**Kick-off: metered 1U rack power distribution unit**

Our server-room customers add equipment until a feed trips. They need a rack unit that shares one feed among eight loads and shows the total current as they plug in.

**Fit**
- EIA-310 rack: 1U (44.45 mm), 450 mm between posts.
- No more than 120 mm deep without cords, and under 2 kg without brackets.
- It takes our existing loose brackets: M4 in each end, 9.5, 34.5, 67.5 and 92.5 mm behind the front, 7.4 and 35.4 mm above the underside.
- It takes our cord tray: M4 in the front, 434 mm apart, 9 and 31 mm above the underside.

**Power**
- 200 to 230 V, 50/60 Hz, 16 A, from a cord with a C19 connector.
- Eight loads on C14 plugs, 10 A each, 16 A in all. The building's breaker protects the feed.
- A plug withdraws with 10 to 50 N. An outlet stands a 50 N pull, the inlet a 60 N push.
- A metering fault must not drop the loads.

**Reading**
- Total current up to 20 A, in whole amps, readable from 1.5 m with the unit mounted either way up.
- The same reading over 10/100 Ethernet and RS-232.
- Network settings can be reset from the front, but not by accident.

**Surroundings and safety**
- Indoors, 0 to 40 °C, IP20, with no cooling air promised.
- IEC 62368-1. Earth path under 0.1 ohm to the case and every outlet.

**Business**
- 20,000 a year. Factory cost aim: US$55.
- We have board assembly, turret punching, press brakes, presses to 400 t, moulding, machining, welding, a powder line and a harness room. Regular suppliers cover toolmaking, plating, die casting, extrusion, die-cut film, springs, fasteners and electrical components.

The designer's answer:

## What the rack leaves

The case is 444 x 102 x 44 mm. That leaves 3 mm a side for the brackets between the posts. Only 0.45 mm of height is left in 1U, before powder, so every case screw is countersunk.

The load cases are:
- 16 A through any part of a distribution conductor, and 10 A through one contact.
- 50 N pulling an outlet forward, and 60 N pushing the inlet back.
- About 5 W of heat (estimate) with no airflow.

## Nine sockets and a meter on one front

Each outlet's flange is 35.2 mm wide, so the pitch is 35.5 mm. The control field takes 112 mm. With the inlet on its side, 27 mm wide, the row spans 424.5 mm. Upright, the inlet is 35.5 mm wide and the row grows to 433 mm. The tray's threads leave only 434 - 4 = 430 mm, so the inlet lies on its side.

The control board stands upright, 16 mm behind the front's face. The two jacks then sit one above the other, and the display, lamp and switches share their board.

## The main choices

| Choice | Taken | Rejected, and why |
|---|---|---|
| Sharing the current | Three flat bars | Wire links: 7 x 3 = 21 links with 42 crimped ends |
| Sensing | Current transformer | Shunt: the meter would sit at mains potential, and both ports would need isolating from it |
| Case sheet | 1.2 mm steel | 1.5 mm: adds 140,000 mm² x 0.3 x 0.00785 = 330 g, for 2.07 kg |
| Control board | Upright | Flat: needs angled parts or a second board, and the jacks go side by side |
| Case process | Progressive dies | Turret and brake: at 20,000 a year the dies should cost little over half as much (estimate) |

The cost aim settles the first and last rows. The mass limit settles the sheet.

## Locking 24 contacts to three bars

The push-on tabs for the wires must be 0.8 mm thick, so the whole bar is 0.8 mm copper with its tabs in one piece. It is 8 mm wide. Its slots leave 6.2 x 0.8 = 5.0 mm², or 3.2 A/mm² at 16 A. The detent hole in a feed tab leaves 4.6 x 0.8 = 3.7 mm², or 4.3 A/mm², over a very short length.

Each contact ends in a tongue lying flat on its bar, with a soldered lap of 5 x 4.4 mm. Solder alone would let go if it overheated, so a 2.5 mm tang passes through a slot in the bar and folds back onto it. Folding takes about 400 MPa x 2.5 x 1² / 4 = 250 N mm, which is work for hand pliers.

The bars lie at three heights, 7.5 mm apart. Bars and contacts of different poles keep at least 4.5 mm between them there. The earth contact's tongue lies 1.5 mm further out than a live one's, so that the line bar can pass between the earth tongues and its own open tangs.

## Gripping a plug, and holding the outlet

Each pin enters between two brass leaves whose lips stand 1.2 mm apart. A 2 mm pin spreads each leaf by 0.39 mm. I estimate 10 N a leaf, so a plug needs 6 x 10 x 0.3 = 18 N to withdraw. Friction of 0.17 brings that down to 10 N, the bottom of the range.

The webs between outlet cut-outs are only 2.3 mm wide, so the outlet's latches go above and below. Each is 8 x 0.9 mm and carries 25 N. The barb bears about 1.1 mm off the latch's middle, so the stress is 25 / 7.2 + 25 x 1.1 / 1.08 = 29 MPa. The flange takes the push.

## Measuring without standing in the way

The line wire passes once through the transformer and on to its bar. There is no relay or track in the load's path, so dead electronics leave the outlets live. At 20 A, a 1000:1 transformer and a 33 ohm burden give 0.93 V peak. About a 1.65 V bias that is 0.72 to 2.58 V, inside a 3.3 V converter's range.

Reading from 1.5 m asks for digits of about 1500 / 200 = 7.5 mm. The display's are 10 mm. A button turns the digits over for a unit mounted upside down. Reset sits behind a 1.6 mm pinhole.

## A case in two folded pieces

The chassis is floor, front, ends and top flanges. The cover is top, back and a lip on the floor. With the cover off, the top and rear are open for folding, soldering and wiring.

The inlet's earth wire goes to a stud on bare metal, and a second lug there feeds the earth bar. The cover has its own lead between two more studs, so its earth doesn't depend on screwed seams. There are no vents.

## Materials and processes

| Piece | Material | Process | What it asks of the shape |
|---|---|---|---|
| Chassis, cover | Galvanised steel DX51D, 1.2 mm, powder outside | Progressive die, tapped in the die | One thickness, corner reliefs, tapped collars; threads and earth points masked |
| Outlet body | PA6-GF30 V0 | Injection mould, two slides | Draft, pockets cored from behind |
| Outlet cap | PA6-GF30 V0 | Two-plate mould | Notches open to the edge |
| Contacts | Brass C260, 1 mm, tinned | Progressive die | Bends near one thickness inside |
| Bus bars | Copper, 0.8 mm, tinned | Compound die | Flat, one shape for three poles |
| Button | PC V0 | Two-plate mould | Cored from behind, draft |
| Overlay, window, insulator | PC V0 film | Steel-rule die | No thin strips |
| Boards | FR4, 1.6 mm | Etched, placed, soldered | Mains kept apart from logic |

Bought parts are the inlet, jacks, display, lamp, switches, transformer, ribbon connectors, push-on receptacles, lugs, saddles, studs, standoffs, screws, washers, nuts and wire.

## Order of assembly

1. Clinch studs and standoffs into the bare steel, then powder coat.
2. Stick down the insulator and the feed saddles. Load three contacts into each outlet body and screw on its cap.
3. Snap in the inlet and outlets from the front. An outlet's open tangs span 23.8 mm and its cut-out is 25.2 mm high, so it enters 1.75 mm high and then drops.
4. Bring in the line, earth and neutral bars in that order. Fold and solder each before the next.
5. Fit the control board with its button, then the window, overlay and ribbon saddle.
6. Slide the supply board under the bars' tabs and screw it down.
7. Bolt the earth lugs, thread the line wire through the transformer, and push on the receptacles and ribbon.
8. Bolt on the cover's earth lead, slide the cover on from behind and screw it down.
9. Test earth and insulation, and calibrate.

## Check against the brief

| Target | Verdict |
|---|---|
| 1U, 450 mm posts | Met at nominal size: 44.1 mm high with powder, 444 mm wide; only 0.3 mm of height is left for bend tolerance and bow, and the drawings must hold both within it |
| Depth 120 mm | Met: 105 mm over the inlet's flange |
| Under 2 kg | Met: 1.74 kg as modelled; the boards' small parts, not in the model yet, have 260 g left |
| Brackets and tray | Met: M4 threads at the given places |
| 16 A feed, eight 10 A outlets | Sized for it, with a C20 inlet for the C19 cord; temperature rise, and the meter's supply from 200 to 230 V, to be tested |
| Withdrawal 10 to 50 N | To be tested; 18 N estimated, 10 N with slippery pins |
| 50 N pull, 60 N push | To be tested; 29 MPa in the outlet's latches |
| Loads survive a metering fault | Dead electronics: met, as they switch nothing. A short in them must blow a fuse on the supply board, not modelled here, before the building's breaker trips: to be tested |
| 20 A range | Met by the sum above; accuracy to be tested |
| Readable at 1.5 m, either way up | Digit size met; inversion to be tested |
| Ethernet and RS-232 | Ports provided; to be tested |
| Protected reset | Met: 1.6 mm pinhole |
| 0 to 40 °C | To be tested: 5 W over 0.139 m² at 5 W/m²K is 7 K, or about 21 K with top and floor covered |
| IP20 | Met: the limit is 12.5 mm; outlet slots are 2.5 mm wide and the case's corner reliefs 2.4 mm |
| IEC 62368-1 | To be tested |
| Earth under 0.1 ohm | To be tested, joints included |
| US$55 | Not costed: parts, tooling and handwork must be added up before release; served by the dies, the shared bar shape and the absence of wire links |

Weak spots, of which the first two stay open:
- Slippery pins bring the grip down to its lower limit, and brass that relaxes in the heat can take it lower. The leaves' 1.2 mm gap must be narrowed and the force worked out again.
- The latches leave 0.35 mm of play behind the sheet, so an outlet can move slightly and load its soldered joints. Their life under repeated plugging must be worked out, and the play cut if they fall short.
- Folding and soldering 24 joints is handwork, and nothing inside can be repaired in the field.
- All outlets are live whenever the feed is, and an overload trips the whole feed.

design.py (build123d, millimetres) builds the pieces and their assembly, and ends with product, the parts list, where each made piece names the folder of its shop programs. Its other words: bodies: what moves as one, the first standing still; joins: how the copies of a body hold; joints: a tree, each at 0 in the pose drawn; flexible: thin and springy; cables: drawn only; order: each copy with the way it comes from, and how far; show: about six seconds of the product at work; set: formed after fitting; yearly: how many are made in a year; spec: the ratings, loads, sizes and flows of such a product; tools: tool points with their payload. Part 1 of 2:

FILE: design.py
"""Metered 1U rack power distribution unit: a C20 inlet, eight C13 outlets, an ammeter and a network port."""
from math import cos, radians, sin

from build123d import *

# Case. Places on the front are (x, z), places on floor and top are (x, y).
WIDTH, DEPTH, HEIGHT = 444, 102, 44  # EIA-310 1U: passes between posts 450 apart
SHEET, BEND_R = 1.2, 1
WALL = HEIGHT - SHEET  # the cover lies on the walls' flanges
FLANGE = 12
CORNER = 2.4  # the relief where two bends meet stays open
SEAM, MITRE = 0.2, 0.5
INSET = 1.7  # the cover's edge inside the walls
LIP_W = WIDTH - 4 * CORNER  # the cover's lip clears the floor's bends
COLLAR, MOUTH = {3: 1.2, 4: 1.3}, 0.35  # heights of tapped collars, and the draw-in at their mouths
SINK_D, SINK_HOLE, CASE_SCREW_L = 5.4, 3.7, 4  # for small heads, one sheet high; a collar's mouth clears the cone
TOP_SCREWS = [(-205 + 95 * i, 6) for i in range(4)] + [(210, 6)] + [(x, y) for x in (-215, 215) for y in (31, 84)]
FLOOR_SCREWS = [(-205 + i * 410 / 3, 95.5) for i in range(4)]
TRAY_HOLES = [(x, z) for x in (-217, 217) for z in (9, 31)]  # M4, for a cord tray
BRACKET_HOLES = [(DEPTH / 2 + y, z) for y in (-41.5, -16.5, 16.5, 41.5) for z in (7.4, 35.4)]  # (y, z); M4, for rack brackets
STUD_AT, STUD_D, STUD_L = (-150, 72), 4, 12  # earth stud
BOND_AT, COVER_STUD_AT = (168, 60), (175, 22)  # studs for the cover's earth lead, in the floor and in the back
STANDOFF_D = 4.2  # clinched
PLAY, CUT_R = 0.2, 0.6  # round a part in its cut-out, and in the cut-out's corners
BOARD_PLAY = 0.35  # round a part that stands on the control board
CATCH = -SHEET - 0.35  # where a latch ends: behind the thickest sheet and its powder

# Inlet: IEC 60320 C20, on its side
INLET_AT, INLET_FLANGE, INLET_CUT = (-198, 22.2), (27, 35.5, 3), (24.8, 32.8)
INLET_RECESS = (21, 29, 23)
INLET_BACK = 23
BLADE, BLADE_L, EARTH_LEAD = (2, 6), 17, 3
BLADES = {"line": (-4, 6.5), "neutral": (-4, -6.5), "earth": (4, 0)}  # with earth to the right, line is uppermost
TAB_W, TAB_T, TAB_L = 6.3, 0.8, 9  # IEC 61210 push-on tabs
DETENT_D, DETENT_BACK, TAB_BEVEL = 1.7, 4.5, (1, 0.18)  # the hole that a receptacle locks in, and the tip's lead-in

# Outlets: IEC 60320 C13 (sheet F). Depths are z in the outlet, from the panel's face outward.
OUTLET_COUNT, OUTLET_PITCH, OUTLET_X, OUTLET_Z = 8, 35.5, -166.4, 24.4
OUTLETS = [(OUTLET_X + i * OUTLET_PITCH, OUTLET_Z) for i in range(OUTLET_COUNT)]
OUTLET_FLANGE, OUTLET_CUT = (35.2, 27.6, 2.5), (33.2, 25.2)
CORE, GROOVE, CORE_L = (23, 15.8, 5), (31, 23, 6.8), 18  # width, height, chamfer; a shroud of 30.5 x 22.5 reaches the floor
SLOT = (2.5, 5)  # for pins of 2 x 4
POLES = {"line": (-7, 2), "neutral": (7, 2), "earth": (0, -2)}
GROOVE_FLOOR = OUTLET_FLANGE[2] - CORE_L
OUTLET_BACK, CORE_BACK, CAP_T = -17, -27, 2
LATCH_W, LATCH_ROOT, LATCH_SLIT, BARB = 8, -14.8, 1, 0.9
POCKET, RIB = (6.1, 7), (1.2, 6)  # ribs between the leaves' edges centre them under the slot
SEAT_PLAY, SEAT_WALL = 0.15, 1.5
CORING_AT, CORING_D = [(-5.8, -4.7), (5.8, -4.7)], 3
CAP_SCREW_AT, CAP_SCREW, PILOT_D = (0, 5), (2.9, 9.5), 2.5  # it forms 7.5 of thread in the nylon
GATE_AT, GATE_WELL = (-3, 6.5), (2.2, 0.8)  # the body's gate, and the width and depth of the cap's well for its vestige
DRAFT = 0.5

# Contacts and bus bars
STRIP, STRIP_R = 1, 0.8
CHANNEL_W, CHANNEL_OPEN, CHANNEL_WEB = 4.6, 4, 5.7  # its width, and its open side and its web from the pin's axis
CHANNEL_FRONT, CHANNEL_BACK = -19, -26  # sunk in the body: over 3 of creepage from pole to pole
CHEEK = (CHANNEL_W - STRIP) / 2  # middle of a channel's side
LEAF_W, ROOT_R = 6, 0.8
LEAF = [(CHEEK, CHANNEL_FRONT), (CHEEK, -17.8), (1.1, -4), (1.75, -2.2)]  # a 2 mm pin spreads each leaf, and its cheek, by 0.39: 10 N
TAIL_Y, TAIL_W, TAIL_END, FOLD_L = 1, 5, -41, 6  # long tails keep the soldering iron's heat from the nylon
LIVE_SIDE, EARTH_SIDE = -1, 1  # the edge of the tail from which its tongue is folded
TONGUE_W, SOLDER_GAP = 5, 0.05  # the tongue lies flat on its bar: a soldered lap of 5 x 4.4
TONGUE_X = -CHANNEL_W / 2 - STRIP_R - TONGUE_W / 2
TONGUE_OFF = TAIL_W / 2 + STRIP_R + STRIP / 2  # from the middle of the tail
DROP = {LIVE_SIDE: 0, EARTH_SIDE: 1.5}  # the earth tongues lie lower, so that the line bar passes between them and its open tangs
BAR_OFF = TONGUE_OFF + STRIP / 2 + SOLDER_GAP + TAB_T / 2
BAR_Y, BAR_W, BAR_END, BAR_R = 45.5, 8, 4, 0.8
TANG_W, TANG_BACK, TANG_PROUD, TANG_LEAD = 2.5, 5.7, 4, 0.5  # the tongue's end turns through a slot in the bar
TANG_Z, TANG_TURN = -BAR_Y - TANG_BACK, 205  # and is folded forward from the open rear, until its tip shuts the bar against the tongue
TANG_HEEL = TANG_Z + STRIP / 2 + STRIP_R
OPEN_LEG = SOLDER_GAP + TAB_T + TANG_PROUD - STRIP_R  # the tang's straight end, as stamped and as folded
FOLDED_LEG = (SOLDER_GAP + TAB_T - STRIP_R * (1 - cos(radians(TANG_TURN)))) / sin(radians(TANG_TURN))
BAR_LIFT, OUTLET_LIFT = TANG_PROUD + TAB_T + 2 * PLAY, 1.75  # on their way in, a bar passes the open tangs, and these pass the cut-out
BAR_SLOT, BAR_SLOT_R = (TANG_W + 2 * PLAY, STRIP + STRIP_R), 0.4  # 5 mm2 are left: 3.2 A/mm2 at 16 A
BAR_SLOTS = [(i * OUTLET_PITCH, TANG_BACK + PLAY - STRIP_R / 2) for i in range(OUTLET_COUNT)]
BAR_TABS = [49, 85, 240]
CONTACTS = {pole: Pos(*POLES[pole]) * Rot(0, 0, turn) for pole, turn in (("line", 0), ("neutral", 180), ("earth", 180))}
SIDES = {"line": LIVE_SIDE, "neutral": LIVE_SIDE, "earth": EARTH_SIDE}
TANGS = {pole: (CONTACTS[pole] * Pos(TONGUE_X, TAIL_Y + side * (BAR_OFF + DROP[side]))).position for pole, side in SIDES.items()}
BARS = {pole: (OUTLET_X + at.X, BAR_Y, OUTLET_Z + at.Y) for pole, at in TANGS.items()}
RECEPTACLE_L, TAB_BARE, WIRE_D, TAP_D = 21, 1, 4.1, 3.4  # feeds and earths of 4 mm2, the supply's taps of 2.5 mm2
WASHER_T, LUG_T, NUT_T, LUG_L, BARREL_D = 0.5, 0.8, 3.2, 18, 5
SADDLES, RIBBON_SADDLE, SADDLE_BASE = [(-136, 82), (-72, 82)], (128, 42), (14, 14, 1.5)

# Controls
OVERLAY_AT, OVERLAY, OVERLAY_R, FILM, JACK_GAP = (157, WALL / 2), (112, 38), 2, 0.25, 0.5
DISPLAY_AT, DISPLAY, DISPLAY_FACE, DIGIT_PITCH = (129, 23), (20.2, 16, 7), 15.3, 10.16
WINDOW, WINDOW_R = (22.4, 17), 1
PANE = (24.6, 19, 0.5)  # it lies on the floor of a recess in the front, with its rim under the overlay
LAMP_AT, LAMP_D, LAMP_HOLE = (129, 36), 3, 3.6
BUTTON_AT, BUTTON_D, BUTTON_PROUD, STROKE = (150, 23), 11.2, 0.7, 0.25
BUTTON_HOLE, BUTTON_FACE, BUTTON_WALL = BUTTON_D + 1, 1.8, 1.3
BRIM = -SHEET - 0.6  # clear of the panel, so that the switch is never held down
BUTTON_GRIP = 0.08  # its slit socket is so much under the plunger
RESET_AT, PINHOLE, RESET_RING = (111, 8), 1.6, 3
JACK_H, JACK_PITCH, JACK_COMB = 17, 1.02, 2.4
JACK_LIP, JACK_REACH = 1.5, 8.5  # IEC 60603-7: room behind the lip for a plug from its latch's shoulders to its nose
ETHERNET_AT, ETHERNET, ETHERNET_MOUTH = (168.7, 30.5), (13.6, 16.2), (-4.4, 11.9, 8)  # RJ45; mouth: left edge, width, contacts
SERIAL_AT, SERIAL, SERIAL_MOUTH = (168, 10.7), (16, 13.6), (-3.7, 9.9, 4)  # RJ11
JACK_LAMPS, JACK_LAMP = [(4.7, -5.8), (4.7, 5.8)], (2.2, 3.2, 2)
SHIELD_T, FINGER_W = 0.2, 2.5
SHIELD_LIFT, SHIELD_FOOT_X, SHIELD_FOOT_W = 0.5, -2.4, 0.5  # its edge stands clear of the board's tracks

# Tactile switches
TACT_SWITCH_W = 6  # body, both ways
TACT_SWITCH_H = 13  # height of the button's top over the board
TACT_SWITCH_HB = 3.5  # height of the body over the board
TACT_SWITCH_BUTTON = 3.5  # button diameter
TACT_SWITCH_RIM = 13  # height of the button's round part; below H if a square head for a cap stands on it
TACT_SWITCH_SQ = 0.0  # side of the square head, 0 if none
TACT_SWITCH_PX = 6.5  # terminals apart along x, middle of hole or pad
TACT_SWITCH_PY = 4.5  # terminals apart along y
TACT_SWITCH_LEG = 0.7  # terminal width
TACT_SWITCH_PIN = 3.5  # terminal length below the board's top, 0 for surface mount
TACT_SWITCH_SPAN = 7  # width over the terminals

# Boards
PCB, PCB_R, PCB_HOLE = 1.6, 1, 3.2
CONTROL_AT, CONTROL, CONTROL_Y = (158, 21.4), (108, 37), 16
CONTROL_POSTS = [(110, 34), (153, 9), (186, 9), (186, 34)]
CONTROL_LINK = (112.5, 22.5)
SUPPLY_AT, SUPPLY, SUPPLY_Z = (36, 73), (168, 46), 8
INSULATOR_AT, INSULATOR, INSULATOR_R, INSULATOR_T = (26, 70), (150, 39), 3, 0.5
SUPPLY_POSTS = [(INSULATOR_AT[0] + x, INSULATOR_AT[1] + y) for x in (-68, 68) for y in (-13, 13)]
SUPPLY_LINK, TERMINAL_AT, TERMINAL_PITCH = (108, 70), (-33, 70), 7.5
SENSOR_AT, SENSOR, SENSOR_BORE, SENSOR_EYE = (39, 85), (24, 11), 11, 13
LINK_H, RIBBON_WAYS = 13, 6
LEAD_HOLE, LEAD_D, LEAD_L = 1, 0.6, 3
LEADS = {  # each soldered part's leads, in the order of their numbers
    "display": [((i - 3.5) * 2.54 * side, -6.35 * side) for side in (1, -1) for i in range(8)],
    "lamp": [(-1.8, 0), (0, 0), (1.8, 0)],
    "switch": [(x * TACT_SWITCH_PX / 2, y * TACT_SWITCH_PY / 2) for y in (-1, 1) for x in (-1, 1)],
    "ethernet": [(-5.2 + i % 2 * 2.54, (i - 3.5) * 1.27) for i in range(8)] + [(5.2, y) for y in (-6.3, -3.8, 3.8, 6.3)] + [(SHIELD_FOOT_X, y) for y in (-7.6, 7.6)],
    "serial": [(-6.2 + i % 2 * 2.54, (i - 2.5) * 1.27) for i in range(1, 5)],
    "link": [((i // 2 - 1) * 2.54, (i % 2 - 0.5) * 2.54) for i in range(RIBBON_WAYS)],
    "sensor": [(0, -7.62), (0, 7.62)],
}
PEG_HOLE, PEGS = 3.2, {"ethernet": [(1.15, -5.7), (1.15, 5.7)], "serial": [(0.15, -5.1), (0.15, 5.1)]}  # they locate the jacks and take a cord's pull
LEADS["turned link"] = [(-v, u) for u, v in LEADS["link"]]  # the ribbon leaves sideways, clear of the bars
CONTROL_PARTS = [("display", DISPLAY_AT), ("lamp", LAMP_AT), ("switch", BUTTON_AT), ("switch", RESET_AT),
                 ("ethernet", ETHERNET_AT), ("serial", SERIAL_AT), ("link", CONTROL_LINK)]
SUPPLY_PARTS = [("sensor", SENSOR_AT), ("turned link", SUPPLY_LINK)]

UP = (Align.CENTER, Align.CENTER, Align.MIN)
DOWN = (Align.CENTER, Align.CENTER, Align.MAX)


def grown(size, by):
    return size[0] + 2 * by, size[1] + 2 * by


def bent_section(points, thickness=SHEET, radius=BEND_R):
    """The section of bent sheet about its middle line."""
    with BuildSketch() as section:
        with BuildLine():
            FilletPolyline(*points, radius=radius + thickness / 2)
        trace(line_width=thickness)
    return section.sketch


def add_collars(plane, places, thread):
    """Tapped collars in the sheet whose inner face is the plane."""
    with BuildSketch(plane) as rings:
        with Locations(*places):
            Circle((thread + SHEET) / 2)
    extrude(rings.sketch, COLLAR[thread], dir=plane.z_dir)
    with Locations(*[plane * Pos(*place) for place in places]):
        Cylinder(thread / 2, 2 * COLLAR[thread], mode=Mode.SUBTRACT)
        with Locations((0, 0, -SHEET)):
            Cone(thread / 2 + MOUTH, thread / 2, MOUTH, align=UP, mode=Mode.SUBTRACT)


def add_leads(part):
    with Locations(*LEADS[part]):
        Cylinder(LEAD_D / 2, LEAD_L, align=DOWN)


def make_tab_cuts():
    """The bevels and the detent hole of a push-on tab that points along y, about the middle of its tip."""
    length, depth = TAB_BEVEL
    with BuildPart() as cuts:
        with BuildSketch(Plane.YZ):
            Polygon((-length, TAB_T / 2), (0, TAB_T / 2 - depth), (0, TAB_T / 2), align=None)
            mirror(about=Plane.XZ)
        extrude(amount=TAB_W / 2, both=True)
        with Locations((0, -DETENT_BACK)):
            Cylinder(DETENT_D / 2, TAB_T)
    return cuts.part


def make_chassis():
    side, low, high = (WIDTH - SHEET) / 2, SHEET / 2, WALL - SHEET / 2
    with BuildPart() as chassis:
        with BuildSketch(Plane.XZ.offset(-CORNER)):  # floor and ends
            add(bent_section([(FLANGE - WIDTH / 2, high), (-side, high), (-side, low), (side, low), (side, high), (WIDTH / 2 - FLANGE, high)]))
        extrude(amount=DEPTH - CORNER, dir=(0, 1, 0))
        with BuildSketch(Plane.YZ):  # front
            add(bent_section([(FLANGE, low), (low, low), (low, high), (FLANGE, high)]))
        extrude(amount=WIDTH / 2 - CORNER, both=True)
        with Locations((0, low, WALL / 2)):  # the front laps the ends
            Box(WIDTH, SHEET, WALL - 2 * CORNER)
        with Locations(*[(x, (SHEET + SEAM + CORNER) / 2, WALL / 2) for x in (-side, side)]):
            Box(SHEET, CORNER - SHEET - SEAM, WALL - 2 * CORNER)
        with BuildSketch(Plane.XY.offset(WALL)):  # mitres, and room for the cover's back
            for s in (-1, 1):
                with Locations((s * (WIDTH - FLANGE - CORNER) / 2, (FLANGE + CORNER) / 2)):
                    Rectangle(1.2 * FLANGE, MITRE, rotation=-45 * s)
            with Locations((0, DEPTH)):
                Rectangle(WIDTH, 2 * CORNER)
        extrude(amount=-CORNER, mode=Mode.SUBTRACT)
        for y, mode in (SHEET, Mode.ADD), (0, Mode.SUBTRACT):  # the window's recess
            with BuildSketch(Plane.XZ.offset(-y)):
                with Locations(DISPLAY_AT):
                    RectangleRounded(*grown(PANE, PLAY + PANE[2]), WINDOW_R + PANE[2])
            extrude(amount=-PANE[2], taper=45, mode=mode)
        with BuildSketch(Plane.XZ):  # cut-outs in the front
            for places, size in front_cutouts():
                with Locations(*places):
                    RectangleRounded(*size, CUT_R)
            for places, d in front_holes():
                with Locations(*places):
                    Circle(d / 2)
        extrude(amount=-SHEET - PANE[2], mode=Mode.SUBTRACT)
        add_collars(Plane((0, SHEET, 0), (1, 0, 0), (0, 1, 0)), [(x, -z) for x, z in TRAY_HOLES], 4)
        add_collars(Plane((0, 0, WALL - SHEET), (1, 0, 0), (0, 0, -1)), [(x, -y) for x, y in TOP_SCREWS], 3)
        for s in (-1, 1):
            add_collars(Plane((s * (SHEET - WIDTH / 2), 0, 0), (0, 1, 0), (s, 0, 0)), [(y, s * z) for y, z in BRACKET_HOLES], 4)
        with Locations(*[Location((x, y, 0), (180, 0, 0)) for x, y in FLOOR_SCREWS]):
            CounterSinkHole(SINK_HOLE / 2, SINK_D / 2, SHEET, 90)
        with Locations(*SUPPLY_POSTS):
            Hole(STANDOFF_D / 2, SHEET)
        with Locations(STUD_AT, BOND_AT):
            Hole(STUD_D / 2, SHEET)
    return chassis.part


def front_cutouts():
    return [([INLET_AT], INLET_CUT), (OUTLETS, OUTLET_CUT), ([DISPLAY_AT], grown(DISPLAY, BOARD_PLAY)),
            ([ETHERNET_AT], grown(ETHERNET, BOARD_PLAY)), ([SERIAL_AT], grown(SERIAL, BOARD_PLAY))]


def front_holes():
    return [([BUTTON_AT], BUTTON_HOLE), ([LAMP_AT], LAMP_HOLE), ([RESET_AT], PINHOLE), (CONTROL_POSTS, STANDOFF_D)]


def make_cover():
    top, back, lip = HEIGHT - SHEET / 2, DEPTH - SHEET / 2, 1.5 * SHEET
    with BuildPart() as cover:
        with BuildSketch(Plane.YZ):  # back and lip
            add(bent_section([(INSET, top), (back, top), (back, lip), (DEPTH - FLANGE, lip)]))
        extrude(amount=WIDTH / 2 - INSET, both=True)
        with Locations(*[(x, DEPTH, SHEET) for x in (-WIDTH / 2, WIDTH / 2)]):
            Box(WIDTH - LIP_W, 2 * FLANGE, CORNER, align=UP, mode=Mode.SUBTRACT)
        with Locations(*[(x, y, HEIGHT) for x, y in TOP_SCREWS]):
            CounterSinkHole(SINK_HOLE / 2, SINK_D / 2, SHEET, 90)
        add_collars(Plane.XY.offset(2 * SHEET), FLOOR_SCREWS, 3)
        with Locations(facing_back(COVER_STUD_AT, DEPTH)):
            Hole(STUD_D / 2, SHEET)
    return cover.part


def keyed_outline(width, height, key):
    """The C13 outline, with its two chamfers on the earth's side."""
    with BuildSketch() as outline:
        Rectangle(width, height)
        chamfer(outline.vertices().group_by(Axis.Y)[0], key)
        fillet(outline.vertices().group_by(Axis.Y)[-1], 3)
        fillet([v for v in outline.vertices() if v.Y < 0], 1.5)
    return outline.sketch


def make_groove():
    """The room for a plug's shroud."""
    with BuildPart() as groove:
        with BuildSketch(Plane.XY.offset(OUTLET_FLANGE[2])):
            add(keyed_outline(*GROOVE))
        extrude(amount=-CORE_L, taper=DRAFT)
        with BuildSketch(Plane.XY.offset(GROOVE_FLOOR)):
            add(keyed_outline(*CORE))
        extrude(amount=CORE_L, taper=DRAFT, mode=Mode.SUBTRACT)
        fillet(groove.faces().sort_by(Axis.Z)[0].edges(), 0.5)
    return groove.part


def channel_outlines(margin):
    with BuildSketch() as outlines:
        with Locations(*[place * Pos(0, (CHANNEL_WEB - CHANNEL_OPEN) / 2) for place in CONTACTS.values()]):
            RectangleRounded(*grown((CHANNEL_W, CHANNEL_WEB + CHANNEL_OPEN), margin), margin + 0.2)
    return outlines.sketch


def make_outlet_body():
    shell = grown(OUTLET_CUT, -PLAY)
    with BuildPart() as body:
        with BuildSketch():
            RectangleRounded(*OUTLET_FLANGE[:2], 1.2)
        extrude(amount=OUTLET_FLANGE[2])
        fillet(body.faces().sort_by(Axis.Z)[-1].edges(), 0.4)
        with BuildSketch():
            add(keyed_outline(*shell, GROOVE[2]))
        extrude(amount=OUTLET_BACK, taper=DRAFT)
        with BuildSketch(Plane.XY.offset(OUTLET_BACK)):
            add([keyed_outline(*CORE), channel_outlines(SEAT_WALL)])
        extrude(amount=CORE_BACK - OUTLET_BACK, taper=DRAFT)
        add(make_groove(), mode=Mode.SUBTRACT)
        with BuildSketch(Plane.XY.offset(CORE_BACK)):  # pockets for the leaves, coring and the screw's pilot
            with Locations(*POLES.values()):
                RectangleRounded(*POCKET, 0.4)
            with Locations(*CORING_AT):
                Circle(CORING_D / 2)
            with Locations(CAP_SCREW_AT):
                Circle(PILOT_D / 2)
        extrude(amount=-CORE_BACK, dir=(0, 0, 1), taper=DRAFT, mode=Mode.SUBTRACT)
        with BuildSketch(Plane.XY.offset(CORE_BACK)):  # seats for the channels
            add(channel_outlines(SEAT_PLAY))
        extrude(amount=CHANNEL_FRONT - CORE_BACK + 0.1, taper=DRAFT, mode=Mode.SUBTRACT)
        with BuildSketch():  # ribs
            with Locations(*POLES.values()):
                Rectangle(RIB[0], POCKET[1])
                Rectangle(*SLOT, mode=Mode.SUBTRACT)
        extrude(amount=-RIB[1], taper=DRAFT)
        with BuildSketch():
            with Locations(*POLES.values()):
                Rectangle(*SLOT)
        extrude(amount=OUTLET_FLANGE[2], mode=Mode.SUBTRACT)
        for s in (-1, 1):  # a latch above and below, slit free of the wall
            with BuildSketch(Plane.XZ.offset(s * (CORE[1] / 2 + 1))):
                Rectangle(LATCH_W + 2 * LATCH_SLIT, -LATCH_ROOT, align=(Align.CENTER, Align.MAX))
                with Locations((0, CATCH)):
                    Rectangle(LATCH_W, -LATCH_ROOT, align=(Align.CENTER, Align.MAX), mode=Mode.SUBTRACT)
            extrude(amount=s * 5, mode=Mode.SUBTRACT)
            with BuildSketch(Plane.YZ):
                y = shell[1] / 2
                Polygon(*[(s * u, v) for u, v in [(y - 0.4, CATCH), (y - 0.4, -8), (y + BARB, CATCH - 0.6), (y + BARB, CATCH)][::s]], align=None)
            extrude(amount=LATCH_W / 2, both=True)
    return body.part

def make_outlet_cap():
    with BuildPart() as cap:
        with BuildSketch():
            add([keyed_outline(*CORE), channel_outlines(SEAT_WALL)])
            with Locations(CAP_SCREW_AT):
                Circle(CAP_SCREW[0] / 2 + 0.15, mode=Mode.SUBTRACT)
        extrude(amount=-CAP_T)
        with BuildSketch():  # a well, open to the edge, for the vestige of the body's gate
            with Locations((GATE_AT[0], GATE_AT[1] + GATE_WELL[0] / 2)):
                SlotCenterToCenter(GATE_WELL[0], GATE_WELL[0], rotation=90)
        extrude(amount=-GATE_WELL[1], mode=Mode.SUBTRACT)
        with BuildSketch():  # plugs that enter the seats and back the channels
            add(channel_outlines(0))
        extrude(amount=CHANNEL_BACK - CORE_BACK)
        for pole, side in SIDES.items():  # notches, open to the edge, pass each tail and its tongue
            with Locations(CONTACTS[pole] * Pos(-CHEEK, TAIL_Y)):
                Box(*grown((STRIP, TAIL_W), PLAY), 2 * CAP_T, mode=Mode.SUBTRACT)
                with Locations(((STRIP - CORE[1]) / 2 + PLAY, side * ((TAIL_W + CORE[1]) / 2 - PLAY))):
                    Box(CORE[1], CORE[1], 2 * CAP_T, mode=Mode.SUBTRACT)
    return cap.part


def make_contact(side, folded=True):
    web, tongue = CHANNEL_WEB - STRIP / 2, TAIL_Y + side * (TONGUE_OFF + DROP[side])
    turn, leg = (TANG_TURN, FOLDED_LEG) if folded else (90, OPEN_LEG)
    with BuildPart() as contact:
        with BuildSketch(Plane.XY.offset(CHANNEL_BACK)):
            add(bent_section([(-CHEEK, -CHANNEL_OPEN), (-CHEEK, web), (CHEEK, web), (CHEEK, -CHANNEL_OPEN)], STRIP, STRIP_R))
        extrude(amount=CHANNEL_FRONT - CHANNEL_BACK, dir=(0, 0, 1))
        with BuildSketch(Plane.XZ):
            add(bent_section(LEAF, STRIP, STRIP_R))
            mirror(about=Plane.YZ)
        extrude(amount=LEAF_W / 2 + ROOT_R, both=True)
        with BuildSketch(Plane.YZ):  # the leaves' edges, with round roots
            with Locations(*[(s * LEAF_W, CHANNEL_FRONT / 2) for s in (-1, 1)]):
                RectangleRounded(LEAF_W, -CHANNEL_FRONT, ROOT_R)
        extrude(amount=CHANNEL_W, both=True, mode=Mode.SUBTRACT)
        with Locations((-CHEEK, TAIL_Y, CHANNEL_BACK)):  # tail
            Box(STRIP, TAIL_W, CHANNEL_BACK - TAIL_END, align=DOWN)
        with BuildSketch(Plane.XY.offset(TAIL_END)):  # fold
            add(bent_section([(-CHEEK, TAIL_Y), (-CHEEK, tongue), (TONGUE_X - TONGUE_W / 2, tongue)], STRIP, STRIP_R))
        extrude(amount=FOLD_L, dir=(0, 0, 1))
        with Locations((TONGUE_X, tongue, TAIL_END)):  # tongue
            Box(TONGUE_W, STRIP, TAIL_END - TANG_HEEL, align=DOWN)
        with BuildSketch(Plane.YZ.offset(TONGUE_X)):  # tang
            with BuildLine():
                curl = JernArc((tongue, TANG_HEEL), (0, -1), STRIP_R + STRIP / 2, side * turn)
                end = Line(curl @ 1, curl @ 1 + (curl % 1) * leg) @ 1
            trace(line_width=STRIP)
        extrude(amount=TANG_W / 2, both=True)
        tip = contact.faces().sort_by_distance((TONGUE_X, end.X, end.Y))[0]
        chamfer(tip.edges().sort_by(SortBy.LENGTH)[:2], TANG_LEAD)
    return contact.part


def make_live_contact():
    return make_contact(LIVE_SIDE)


def make_earth_contact():
    return make_contact(EARTH_SIDE)


def make_bus_bar():
    span = (OUTLET_COUNT - 1) * OUTLET_PITCH
    with BuildPart() as bar:
        with BuildSketch() as blank:
            with Locations((span / 2, BAR_W / 2)):
                Rectangle(span + 2 * BAR_END, BAR_W)
            with Locations(*[(x, BAR_W + TAB_L / 2) for x in BAR_TABS]):
                Rectangle(TAB_W, TAB_L)
            fillet(blank.vertices(), BAR_R)
            with Locations(*BAR_SLOTS):
                RectangleRounded(*BAR_SLOT, BAR_SLOT_R, mode=Mode.SUBTRACT)
        extrude(amount=TAB_T)
        with Locations(*[(x, BAR_W + TAB_L, TAB_T / 2) for x in BAR_TABS]):
            add(make_tab_cuts(), mode=Mode.SUBTRACT)
    return bar.part


def make_overlay():
    with BuildPart() as overlay:
        with BuildSketch():
            RectangleRounded(*OVERLAY, OVERLAY_R)
            with Locations((-OVERLAY_AT[0], -OVERLAY_AT[1])):
                with Locations(DISPLAY_AT):
                    RectangleRounded(*WINDOW, WINDOW_R, mode=Mode.SUBTRACT)
                for at, d in (BUTTON_AT, BUTTON_HOLE), (LAMP_AT, LAMP_HOLE), (RESET_AT, RESET_RING):
                    with Locations(at):
                        Circle(d / 2, mode=Mode.SUBTRACT)
                for (x, z), size, s in (ETHERNET_AT, ETHERNET, 1), (SERIAL_AT, SERIAL, -1):  # open to the film's edge
                    with Locations((x, z + s * 2)):
                        RectangleRounded(*grown((size[0], size[1] + 4), JACK_GAP), JACK_GAP, mode=Mode.SUBTRACT)
        extrude(amount=FILM)
    return overlay.part


def make_window():
    with BuildPart() as window:
        with BuildSketch():
            RectangleRounded(*PANE[:2], WINDOW_R)
        extrude(amount=PANE[2])
    return window.part


def make_insulator():
    with BuildPart() as insulator:
        with BuildSketch():
            RectangleRounded(*INSULATOR, INSULATOR_R)
            with Locations(*[(x - INSULATOR_AT[0], y - INSULATOR_AT[1]) for x, y in SUPPLY_POSTS]):
                Circle(STANDOFF_D / 2 + PLAY, mode=Mode.SUBTRACT)
        extrude(amount=INSULATOR_T)
    return insulator.part


def make_button():
    r, back, seat = BUTTON_D / 2, BRIM - BUTTON_WALL, TACT_SWITCH_H - CONTROL_Y
    with BuildPart() as button:
        with BuildSketch(Plane.XY.offset(BRIM)):
            Circle(r)
        extrude(amount=BUTTON_PROUD - BRIM, taper=1)
        fillet(button.faces().sort_by(Axis.Z)[-1].edges(), 0.4)
        with BuildSketch(Plane.XY.offset(back)):
            Circle(r + BUTTON_WALL)
        extrude(amount=BUTTON_WALL)
        with BuildSketch(Plane.XY.offset(back)):
            Circle(r - BUTTON_WALL)
        extrude(amount=BUTTON_PROUD - BUTTON_FACE - back, taper=1, mode=Mode.SUBTRACT)
        with BuildSketch(Plane.XY.offset(BUTTON_PROUD - BUTTON_FACE)):  # a slit socket for the switch's plunger
            Circle(TACT_SWITCH_BUTTON / 2 + 1.2)
            Circle(TACT_SWITCH_BUTTON / 2 - 0.45, mode=Mode.SUBTRACT)
        extrude(amount=-6.4, taper=DRAFT)
        with Locations((0, 0, seat)):
            Cylinder((TACT_SWITCH_BUTTON - BUTTON_GRIP) / 2, 5, align=DOWN, mode=Mode.SUBTRACT)
            Box(1, 2 * TACT_SWITCH_BUTTON, 5, align=DOWN, mode=Mode.SUBTRACT)
        fillet(button.edges().filter_by_position(Axis.Z, BUTTON_PROUD - BUTTON_FACE - 0.1, 0), 0.3)
    return button.part


def make_board(centre, size, posts, parts, flip):
    with BuildPart() as board:
        with BuildSketch():
            RectangleRounded(*size, PCB_R)
            with Locations(*[(x - centre[0], flip * (y - centre[1])) for x, y in posts]):
                Circle(PCB_HOLE / 2, mode=Mode.SUBTRACT)
            for holes, d in (LEADS, LEAD_HOLE), (PEGS, PEG_HOLE):
                for at in [(x + u - centre[0], flip * (y + v - centre[1])) for part, (x, y) in parts for u, v in holes.get(part, ())]:
                    with Locations(at):
                        Circle(d / 2, mode=Mode.SUBTRACT)
        extrude(amount=PCB)
    return board.part


def make_control_board():
    return make_board(CONTROL_AT, CONTROL, CONTROL_POSTS, CONTROL_PARTS, -1)


def make_supply_board():
    return make_board(SUPPLY_AT, SUPPLY, SUPPLY_POSTS, SUPPLY_PARTS, 1)


# Bought parts

def make_inlet():
    shell = grown(INLET_CUT, -PLAY)
    with BuildPart() as inlet:
        with BuildSketch():
            RectangleRounded(*INLET_FLANGE[:2], 0.8)
        extrude(amount=INLET_FLANGE[2])
        fillet(inlet.faces().sort_by(Axis.Z)[-1].edges(), 0.4)
        with BuildSketch():
            RectangleRounded(*shell, 3)
        extrude(amount=-INLET_BACK)
        with BuildSketch(Plane.XY.offset(INLET_FLANGE[2])):
            RectangleRounded(*INLET_RECESS[:2], 3)
        extrude(amount=-INLET_RECESS[2], mode=Mode.SUBTRACT)
        with Locations(*BLADES.values()):
            Box(TAB_T, TAB_W, INLET_BACK, align=DOWN, mode=Mode.SUBTRACT)
        with BuildSketch(Plane.XZ):  # snaps
            x = shell[0] / 2
            Polygon((x, CATCH), (x, -9), (x + BARB, CATCH), align=None)
            mirror(about=Plane.YZ)
        extrude(amount=LATCH_W / 2, both=True)
    return inlet.part


def make_blade(length):
    floor = INLET_FLANGE[2] - INLET_RECESS[2]
    with BuildPart() as blade:
        with Locations((0, 0, floor)):
            Box(*BLADE, length, align=UP)
            Box(TAB_T, TAB_W, INLET_BACK + floor + TAB_L, align=DOWN)
        chamfer(blade.edges().group_by(Axis.Z)[-1], 0.5)
        with Locations(Plane((0, 0, -INLET_BACK - TAB_L), (0, -1, 0), (1, 0, 0))):
            add(make_tab_cuts(), mode=Mode.SUBTRACT)
    return blade.part


def make_jack(size, mouth, leads, lamps=()):
    left, width, count = mouth
    with BuildPart() as jack:
        Box(*size, JACK_H, align=UP)
        with BuildSketch(Plane.XY.offset(JACK_H)):  # the plug, its latch's shoulders and its latch's lever
            with Locations((left, 0)):
                for reach, across in (6.8, width), (8.6, 6.3), (10.4, 4):
                    Rectangle(reach, across, align=(Align.MIN, Align.CENTER))
        extrude(amount=-JACK_LIP - JACK_REACH, mode=Mode.SUBTRACT)
        with Locations((left, 0, JACK_H - JACK_LIP)):  # the shoulders catch behind the lip
            Box(10.4, 6.3, JACK_REACH, align=(Align.MIN, Align.CENTER, Align.MAX), mode=Mode.SUBTRACT)
        with Locations((left, 0, JACK_H)):  # the contacts turn over in a recess
            Box(2 * JACK_COMB, count * JACK_PITCH, JACK_COMB, align=DOWN, mode=Mode.SUBTRACT)
        for at in lamps:
            with Locations((*at, JACK_H)):
                Box(*JACK_LAMP, align=DOWN, mode=Mode.SUBTRACT)
        add_leads(leads)
        with Locations(*PEGS[leads]):
            Cylinder(PEG_HOLE / 2 - 0.02, LEAD_L, align=DOWN)
    return jack.part


def make_jack_contacts(mouth):
    left, _, count = mouth
    with BuildPart() as contacts:
        for i in range(count):
            with BuildSketch(Plane.XZ.offset((i - (count - 1) / 2) * JACK_PITCH)):
                with Locations((left, JACK_H)):
                    Polygon((-1.5, -2), (-1.5, -JACK_COMB), (0, -JACK_COMB), (2.4, -9), (2.8, -9), (0.4, -2), align=None)
            extrude(amount=0.22, both=True)
    return contacts.part


def make_jack_shield():
    side, root, crest = (ETHERNET[0] + SHIELD_T) / 2, CONTROL_Y - 6, CONTROL_Y - SHEET / 2
    with BuildPart() as shield:
        with BuildSketch(Plane.XY.offset(SHIELD_LIFT)):
            Rectangle(*grown(ETHERNET, SHIELD_T))
            Rectangle(*ETHERNET, mode=Mode.SUBTRACT)
        extrude(amount=root - SHIELD_LIFT)
        with Locations(*[(SHIELD_FOOT_X, s * (ETHERNET[1] + SHIELD_T) / 2) for s in (-1, 1)]):  # two feet on its earth pads
            Box(SHIELD_FOOT_W, SHIELD_T, SHIELD_LIFT, align=UP)
        for y in (-2 * FINGER_W, 2 * FINGER_W):  # fingers that press on the cut-out's bare edges
            with BuildSketch(Plane.XZ.offset(y)):
                add(bent_section([(side, root), (side, root + 0.5), (side + BOARD_PLAY, crest), (side + 0.15, CONTROL_Y)], SHIELD_T, SHIELD_T))
                mirror(about=Plane.YZ)
            extrude(amount=FINGER_W / 2, both=True)
    return shield.part


def make_jack_lamp():
    with BuildPart() as lamp:
        Box(*JACK_LAMP, align=DOWN)
    return lamp.part


def digit_segments():
    with BuildSketch() as segments:
        with GridLocations(DIGIT_PITCH, 0, 2, 1):
            with Locations(Rot(0, 0, -8)):
                with Locations(*[(0, y) for y in (-4.6, 0, 4.6)]):
                    SlotOverall(4.2, 1, rotation=8)
                with GridLocations(5, 4.6, 2, 2):
                    SlotOverall(3.8, 1, rotation=90)
    return segments.sketch


def make_display():
    with BuildPart() as display:
        with Locations((0, 0, DISPLAY_FACE)):
            Box(*DISPLAY, align=DOWN)
        with GridLocations(0, 12.7, 1, 2):  # socket strips
            Box(DISPLAY[0], 2.5, DISPLAY_FACE - DISPLAY[2], align=UP)
        with BuildSketch(Plane.XY.offset(DISPLAY_FACE)):
            add(digit_segments())
        extrude(amount=-1, mode=Mode.SUBTRACT)
        add_leads("display")
    return display.part


def make_digits():
    with BuildPart() as digits:
        with BuildSketch(Plane.XY.offset(DISPLAY_FACE)):
            add(digit_segments())
        extrude(amount=-1)
    return digits.part


def make_lamp():
    with BuildPart() as lamp:
        Cylinder(LAMP_D / 2 - 0.05, CONTROL_Y + FILM + 0.2, align=UP)
        fillet(lamp.edges().sort_by(Axis.Z)[-1], 1.2)
        Cylinder(2.4, CONTROL_Y - 4, align=UP)  # spacer
        add_leads("lamp")
    return lamp.part


# Bought parts inside the case

def make_tact_switch_body():
    side, pin = TACT_SWITCH_W / 2, TACT_SWITCH_PX / 2
    leg = [(side - 0.3, 1), (side - 0.3, 1.3), (side + 0.7, 1.3), (side + 0.7, 0.3), (TACT_SWITCH_SPAN / 2, 0.3), (TACT_SWITCH_SPAN / 2, 0), (side + 0.4, 0), (side + 0.4, 1)]
    if TACT_SWITCH_PIN:  # kinked, so that it holds in the board until it is soldered
        leg = [(side - 0.3, 1), (side - 0.3, 1.3), (pin + 0.15, 1.3), (pin + 0.15, 0), (TACT_SWITCH_SPAN / 2, -1), (pin + 0.15, -2), (pin + 0.1, -TACT_SWITCH_PIN),
               (pin - 0.1, -TACT_SWITCH_PIN), (pin - 0.15, -2), (TACT_SWITCH_SPAN / 2 - 0.3, -1), (pin - 0.15, 0), (pin - 0.15, 1)]
    with BuildPart() as body:
        with Locations((0, 0, (TACT_SWITCH_HB - 0.4) / 2)):
            Box(TACT_SWITCH_W, TACT_SWITCH_W, TACT_SWITCH_HB - 0.4)
        with Locations((0, 0, TACT_SWITCH_HB - 0.2)):
            Box(TACT_SWITCH_W - 0.3, TACT_SWITCH_W - 0.3, 0.4)  # the steel cover
        with Locations(*[(s * 0.38 * TACT_SWITCH_W, t * 0.38 * TACT_SWITCH_W, TACT_SWITCH_HB + 0.1) for s in (-1, 1) for t in (-1, 1)]):
            Cylinder(0.07 * TACT_SWITCH_W, 0.2)  # the pegs that rivet it on
        with Locations((0, 0, TACT_SWITCH_HB)):
            Cylinder(TACT_SWITCH_BUTTON / 2 + 0.1, 2.6, mode=Mode.SUBTRACT)
        for y in (-TACT_SWITCH_PY / 2, TACT_SWITCH_PY / 2):
            with BuildSketch(Plane.XZ.offset(y)):
                with BuildLine():
                    Polyline(*leg, close=True)
                make_face()
                mirror(about=Plane.YZ)
            extrude(amount=TACT_SWITCH_LEG / 2, both=True)
    return body.part


def make_tact_switch_button():
    with BuildPart() as button:
        with Locations((0, 0, TACT_SWITCH_HB - 0.8)):
            Cylinder(TACT_SWITCH_BUTTON / 2, TACT_SWITCH_RIM - TACT_SWITCH_HB + 0.8, align=(Align.CENTER, Align.CENTER, Align.MIN))
        chamfer(button.faces().sort_by(Axis.Z)[-1].edges(), 0.15)
        if TACT_SWITCH_SQ:
            with Locations((0, 0, (TACT_SWITCH_RIM + TACT_SWITCH_H) / 2)):
                Box(TACT_SWITCH_SQ, TACT_SWITCH_SQ, TACT_SWITCH_H - TACT_SWITCH_RIM)  # a cap presses onto it
    return button.part


def make_sensor():
    with BuildPart() as sensor:
        with BuildSketch(Plane.YZ):
            Rectangle(SENSOR[0], SENSOR_EYE, align=(Align.CENTER, Align.MIN))
            with Locations((0, SENSOR_EYE)):
                Circle(SENSOR[0] / 2)
                Circle(SENSOR_BORE / 2, mode=Mode.SUBTRACT)
        extrude(amount=SENSOR[1] / 2, both=True)
        add_leads("sensor")
    return sensor.part


def make_ribbon_connector():
    with BuildPart() as connector:
        Box(15.2, 8.9, 9, align=UP)
        Box(12.2, 6, LINK_H + 2, align=UP)
        add_leads("link")
    return connector.part


def make_receptacle():
    with BuildPart() as receptacle:
        with BuildSketch():
            RectangleRounded(7.6, 2.8, 1)
        extrude(amount=TAB_L)
        Cylinder(1.4, RECEPTACLE_L, align=UP)
        Box(TAB_W, TAB_T - 0.04, TAB_L - TAB_BARE, align=UP, mode=Mode.SUBTRACT)  # its curled edges pinch the tab
        with Locations(Location((0, TAB_T / 2, TAB_L - TAB_BARE - DETENT_BACK), (90, 0, 0))):  # the pip that locks it
            Cone(DETENT_D / 2 - 0.05, 0.3, TAB_T / 2, align=UP)
    return receptacle.part


def make_receptacle_sleeve():
    with BuildPart() as sleeve:
        with BuildSketch():
            RectangleRounded(9, 4.4, 1.5)
        extrude(amount=TAB_L + 2)
        Cylinder(2.6, RECEPTACLE_L, align=UP)
        with BuildSketch():
            RectangleRounded(7.6, 2.8, 1)
        extrude(amount=TAB_L, mode=Mode.SUBTRACT)
        Hole(1.4)
    return sleeve.part


def make_saddle():
    with BuildPart() as saddle:
        Box(*SADDLE_BASE, align=UP)
        with BuildSketch(Plane.YZ):
            with Locations((0, SADDLE_BASE[2] + WIRE_D + PLAY)):
                RectangleRounded(WIRE_D + 3.6, 2 * WIRE_D + 3, 1.5)
                RectangleRounded(WIRE_D + 2 * PLAY, 2 * (WIRE_D + PLAY), 1, mode=Mode.SUBTRACT)
                Rectangle(1, 3 * WIRE_D, align=(Align.CENTER, Align.MIN), mode=Mode.SUBTRACT)
        extrude(amount=1.5, both=True)
    return saddle.part


def make_ring_lug():
    with BuildPart() as lug:
        with BuildSketch():
            Circle(4)
            Rectangle(10, 3.4, align=(Align.MIN, Align.CENTER))
            Circle(STUD_D / 2 + 0.15, mode=Mode.SUBTRACT)
        extrude(amount=LUG_T)
        with BuildSketch(Plane.YZ.offset(LUG_L)):
            with Locations((0, BARREL_D / 2)):
                Circle(BARREL_D / 2)
        extrude(amount=-10)
    return lug.part


def make_toothed_washer():
    with BuildPart() as washer:
        with BuildSketch():
            Circle(4)
            Circle(STUD_D / 2 + 0.15, mode=Mode.SUBTRACT)
            with PolarLocations(4, 10):
                Rectangle(1.6, 0.8, mode=Mode.SUBTRACT)
        extrude(amount=WASHER_T)
    return washer.part

def make_nut():
    with BuildPart() as nut:
        with BuildSketch():
            RegularPolygon(3.5, 6, major_radius=False)
            Circle(STUD_D / 2, mode=Mode.SUBTRACT)
        extrude(amount=NUT_T)
    return nut.part


def make_stud():
    with BuildPart() as stud:
        Cylinder(STUD_D / 2, STUD_L, align=UP)
        chamfer(stud.edges().sort_by(Axis.Z)[-1], 0.45)
    return stud.part


def make_standoff(length):
    with BuildPart() as standoff:
        Cylinder(STANDOFF_D / 2, length, align=UP)
        Hole(1.5)
    return standoff.part


# Screws

def add_cross_recess(top, depth):
    with BuildSketch(Plane.XZ) as wing:
        Polygon((-1.5, top), (-0.4, top - depth), (0.4, top - depth), (1.5, top), align=None)
    slot = extrude(wing.sketch, 0.35, both=True, mode=Mode.PRIVATE)
    with PolarLocations(0, 2, angular_range=180):
        add(slot, mode=Mode.SUBTRACT)


def make_case_screw():
    with BuildPart() as screw:
        Cone(1.5, SINK_D / 2, SINK_D / 2 - 1.5, align=DOWN)
        Cylinder(1.5, CASE_SCREW_L, align=DOWN)
        add_cross_recess(0, 1.6)
    return screw.part


def make_pan_screw(d, length):
    with BuildPart() as screw:
        Cylinder(2.8, 2.4, align=UP)
        fillet(screw.edges().sort_by(Axis.Z)[-1], 1.2)
        Cylinder(d / 2, length, align=DOWN)
        add_cross_recess(2.4, 1.6)
    return screw.part


def facing_front(at, y=0):
    return Location((at[0], y, at[1]), (90, 0, 0))


def facing_back(at, y):
    return Location((at[0], y, at[1]), (-90, 0, 0))


SUPPLY_TOP, CONTROL_BACK = SUPPLY_Z + PCB, CONTROL_Y + PCB
INLET_TABS = {pole: (INLET_AT[0] + x, INLET_AT[1] + z) for pole, (x, z) in BLADES.items()}
BAR_PLUGS = [("line", 1), ("line", 2), ("neutral", 0), ("neutral", 1), ("earth", 1)]
BAR_TAB_AT = {(pole, tab): (BARS[pole][0] + BAR_TABS[tab], BARS[pole][2]) for pole, tab in BAR_PLUGS}
INLET_PLUG_Y, BAR_PLUG_Y = INLET_BACK + TAB_BARE, BAR_Y + BAR_W + TAB_BARE
LUG_Z = [SHEET + WASHER_T, SHEET + WASHER_T + LUG_T + NUT_T]  # the inlet's earth has the lower lug and a nut of its own
BONDS = [Location((*BOND_AT, 0)), facing_front(COVER_STUD_AT, DEPTH) * Rot(0, 0, 180)]

if __name__ == "__main__":
    outlet, cap, live_contact, earth_contact = make_outlet_body(), make_outlet_cap(), make_live_contact(), make_earth_contact()
    bar, blade, switch, plunger, link = make_bus_bar(), make_blade(BLADE_L), make_tact_switch_body(), make_tact_switch_button(), make_ribbon_connector()
    receptacle, sleeve, lug, washer, nut = make_receptacle(), make_receptacle_sleeve(), make_ring_lug(), make_toothed_washer(), make_nut()
    case_screw, board_screw, cap_screw, jack_lamp = make_case_screw(), make_pan_screw(3, 6), make_pan_screw(*CAP_SCREW), make_jack_lamp()
    long_standoff, short_standoff, saddle, stud = make_standoff(CONTROL_Y), make_standoff(SUPPLY_Z), make_saddle(), make_stud()
    plugs = [facing_back(at, INLET_PLUG_Y) * Rot(0, 0, 90) for at in INLET_TABS.values()] + [facing_back(at, BAR_PLUG_Y) for at in BAR_TAB_AT.values()]
    assembly = Compound(children=[
        Location() * make_chassis(),  # Chassis-1
        Location() * make_cover(),  # Cover-1
        *[Location((x, y, HEIGHT)) * case_screw for x, y in TOP_SCREWS],  # Case screw
        *[Location((x, y, 0), (180, 0, 0)) * case_screw for x, y in FLOOR_SCREWS],  # Case screw
        facing_front(INLET_AT) * make_inlet(),  # Inlet-1
        *[facing_front(INLET_TABS[pole]) * blade for pole in ("line", "neutral")],  # Inlet blade
        facing_front(INLET_TABS["earth"]) * make_blade(BLADE_L + EARTH_LEAD),  # Inlet earth blade-1
        *[facing_front(at) * outlet for at in OUTLETS],  # Outlet body
        *[facing_front(at, -CORE_BACK) * cap for at in OUTLETS],  # Outlet cap
        *[facing_front(at, CAP_T - CORE_BACK) * Location(CAP_SCREW_AT + (0,), (180, 0, 0)) * cap_screw for at in OUTLETS],  # Cap screw
        *[facing_front(at) * CONTACTS[pole] * live_contact for pole in ("line", "neutral") for at in OUTLETS],  # Live contact
        *[facing_front(at) * CONTACTS["earth"] * earth_contact for at in OUTLETS],  # Earth contact
        *[Location((x, y, z - TAB_T / 2)) * bar for x, y, z in BARS.values()],  # Bus bar
        *[place * receptacle for place in plugs],  # Receptacle
        *[place * sleeve for place in plugs],  # Receptacle sleeve
        Location((*STUD_AT, 0)) * stud,  # Earth stud-1
        *[Location((*STUD_AT, z)) * washer for z in (SHEET, LUG_Z[1] + LUG_T)],  # Toothed washer
        *[Location((*STUD_AT, z), (0, 0, turn)) * lug for z, turn in zip(LUG_Z, (180, 0))],  # Earth lug
        *[Location((*STUD_AT, z)) * nut for z in (LUG_Z[0] + LUG_T, LUG_Z[1] + LUG_T + WASHER_T)],  # Earth nut
        *[place * stud for place in BONDS],  # Earth stud
        *[place * Pos(0, 0, SHEET) * washer for place in BONDS],  # Toothed washer
        *[place * Pos(0, 0, LUG_Z[0]) * lug for place in BONDS],  # Earth lug
        *[place * Pos(0, 0, LUG_Z[0] + LUG_T) * nut for place in BONDS],  # Earth nut
        *[Location((*at, SHEET)) * saddle for at in SADDLES],  # Wire saddle
        Location((*RIBBON_SADDLE, SHEET), (0, 0, 90)) * saddle,  # Wire saddle-3
        facing_front(OVERLAY_AT) * make_overlay(),  # Overlay-1
        facing_front(DISPLAY_AT, PANE[2]) * make_window(),  # Window-1
        facing_front(BUTTON_AT) * make_button(),  # Button-1
        *[facing_back(at, 0) * long_standoff for at in CONTROL_POSTS],  # Long standoff
        facing_back(CONTROL_AT, CONTROL_Y) * make_control_board(),  # Control board-1
        *[facing_back(at, CONTROL_BACK) * board_screw for at in CONTROL_POSTS],  # Board screw
        facing_front(DISPLAY_AT, CONTROL_Y) * make_display(),  # Display-1
        facing_front(DISPLAY_AT, CONTROL_Y) * make_digits(),  # Display LED digits-1
        facing_front(LAMP_AT, CONTROL_Y) * make_lamp(),  # Load lamp-1
        *[facing_front(at, CONTROL_Y) * switch for at in (BUTTON_AT, RESET_AT)],  # Switch
        *[facing_front(at, CONTROL_Y) * plunger for at in (BUTTON_AT, RESET_AT)],  # Switch plunger
        facing_front(ETHERNET_AT, CONTROL_Y) * make_jack(ETHERNET, ETHERNET_MOUTH, "ethernet", JACK_LAMPS),  # Ethernet jack-1
        facing_front(ETHERNET_AT, CONTROL_Y) * make_jack_contacts(ETHERNET_MOUTH),  # Ethernet contacts-1
        facing_front(ETHERNET_AT, CONTROL_Y) * make_jack_shield(),  # Ethernet shield-1
        *[facing_front(ETHERNET_AT, CONTROL_Y) * Pos(*at, JACK_H) * jack_lamp for at in JACK_LAMPS],  # Ethernet lamp
        facing_front(SERIAL_AT, CONTROL_Y) * make_jack(SERIAL, SERIAL_MOUTH, "serial"),  # Serial jack-1
        facing_front(SERIAL_AT, CONTROL_Y) * make_jack_contacts(SERIAL_MOUTH),  # Serial contacts-1
        facing_back(CONTROL_LINK, CONTROL_BACK) * link,  # Ribbon connector-1
        *[Location((*at, 0)) * short_standoff for at in SUPPLY_POSTS],  # Short standoff
        Location((*INSULATOR_AT, SHEET)) * make_insulator(),  # Insulator-1
        Location((*SUPPLY_AT, SUPPLY_Z)) * make_supply_board(),  # Supply board-1
        *[Location((*at, SUPPLY_TOP)) * board_screw for at in SUPPLY_POSTS],  # Board screw
        Location((*SENSOR_AT, SUPPLY_TOP)) * make_sensor(),  # Current transformer-1
        Location((*SUPPLY_LINK, SUPPLY_TOP), (0, 0, 90)) * link,  # Ribbon connector-2
    ])


def copies(name, last, first=1):
    return [f"{name}-{i}" for i in range(first, last + 1)]


def bought(name, material, finish, grams):
    return {"bought": name, "material": material, "finish": finish, "grams": grams}


def wire(colour, *through, d=WIRE_D):
    return {"d": d, "finish": f"{colour} plastic", "through": [["frame", point, way] for point, way in through]}


def wire_end(at, y):
    return at[0], y + RECEPTACLE_L, at[1]


def bar_end(pole, tab):
    return wire_end(BAR_TAB_AT[pole, tab], BAR_PLUG_Y)


def in_saddle(at, layer):
    return *at, SHEET + SADDLE_BASE[2] + (layer + 0.5) * (WIRE_D + PLAY)


def feed(pole, layer):
    """A feed wire's way from the inlet to the first saddle."""
    start, end = wire_end(INLET_TABS[pole], INLET_PLUG_Y), in_saddle(SADDLES[0], layer)
    return [(start, BACK), ((-178, end[1], (start[2] + end[2]) / 2), (1, 0, -0.2)), (end, RIGHT)]


def lug_end(place):
    return tuple((place * Pos(LUG_L, 0, LUG_Z[0] + BARREL_D / 2)).position)


def slide(name, at):
    return {"name": name, "type": "slide", "on": "frame", "moves": name, "at": [at[0], CONTROL_Y - TACT_SWITCH_H, at[1]], "axis": BACK, "range": [0, STROKE]}


def step(put, way, travel):
    return {"put": put, "from": way, "travel": travel}


def outlet_steps(i):
    contacts = [f"Live contact-{i}", f"Live contact-{i + OUTLET_COUNT}", f"Earth contact-{i}"]
    return [{"group": f"outlet {i}", "steps": [{"put": [f"Outlet body-{i}"]}, step(contacts, BACK, 25),
                                                step([f"Outlet cap-{i}"], BACK, 25), step([f"Cap screw-{i}"], BACK, 25)]},
            {"put": [f"@outlet {i}"], "path": [[0, -35, 0], [0, 0, OUTLET_LIFT], [0, -20, 0]]}]


FRONT, BACK, LEFT, RIGHT, ABOVE, BELOW = (0, -1, 0), (0, 1, 0), (-1, 0, 0), (1, 0, 0), (0, 0, 1), (0, 0, -1)
INLET_NAME = "IEC 60320 C20 inlet 16 A 250 V, snap-in, 6.3 mm tabs"
RECEPTACLE_NAME = "insulated locking push-on receptacle 6.3 x 0.8, 2.5 to 4 mm2, 24 A"
DISPLAY_NAME = "two-digit LED display 10 mm, green, common anode, on socket strips"
SWITCH_NAME = "tactile switch 6 x 6 x 13, through-hole, 1.6 N"
ETHERNET_NAME = "RJ45 jack 10/100, vertical, shielded, with EMI tabs, magnetics and two bicolour LEDs"
SERIAL_NAME = "RJ11 jack 6P4C, vertical"
CASE_FINISH, BLACK = "#2e2f31 paint", "#2a2a2c plastic"
EYE = (*SENSOR_AT, SUPPLY_TOP + SENSOR_EYE)
TAPS = {pole: (TERMINAL_AT[0] - 4, TERMINAL_AT[1] + s * TERMINAL_PITCH / 2, SUPPLY_TOP + 4) for pole, s in (("line", -1), ("neutral", 1))}
OUTLET_NUMBERS = range(1, OUTLET_COUNT + 1)
BOND_STACK = ["Toothed washer", "Earth lug", "Earth nut"]

product = {
    "name": "Metered 1U rack PDU, 16 A, 8 x C13",
    "yearly": 20000,
    "pieces": {
        "Chassis": {"folder": "chassis", "material": "galvanised steel DX51D", "finish": CASE_FINISH},
        "Cover": {"folder": "cover", "material": "galvanised steel DX51D", "finish": CASE_FINISH},
        "Outlet body": {"folder": "outlet_body", "material": "PA6-GF30 V0", "finish": "#38383b plastic"},
        "Outlet cap": {"folder": "outlet_cap", "material": "PA6-GF30 V0", "finish": "#38383b plastic"},
        "Live contact": {"folder": "live_contact", "material": "brass C260", "finish": "tin", "set": True},
        "Earth contact": {"folder": "earth_contact", "material": "brass C260", "finish": "tin", "set": True},
        "Bus bar": {"folder": "bus_bar", "material": "copper", "finish": "tin"},
        "Overlay": {"folder": "overlay", "material": "PC V0", "finish": "#343538 plastic"},
        "Window": {"folder": "window", "material": "PC V0", "finish": "clear"},
        "Insulator": {"folder": "insulator", "material": "PC V0", "finish": "black plastic"},
        "Button": {"folder": "button", "material": "PC V0", "finish": "#77767f plastic"},
        "Control board": {"folder": "control_board", "material": "FR4", "finish": "green plastic"},
        "Supply board": {"folder": "supply_board", "material": "FR4", "finish": "green plastic"},
        "Inlet": bought(INLET_NAME, "PA6 V0", BLACK, 9),
        "Inlet blade": bought(INLET_NAME, "brass", "nickel", 2.2),
        "Inlet earth blade": bought(INLET_NAME, "brass", "nickel", 2.5),
        "Receptacle": bought(RECEPTACLE_NAME, "brass", "tin", 1),
        "Receptacle sleeve": bought(RECEPTACLE_NAME, "PA6 V0", "yellow plastic", 0.4),
        "Earth lug": bought("crimp ring terminal M4, 4 mm2", "copper", "tin", 1.5),
        "Toothed washer": bought("toothed lock washer DIN 6797 A M4", "steel", "zinc steel", 0.15),
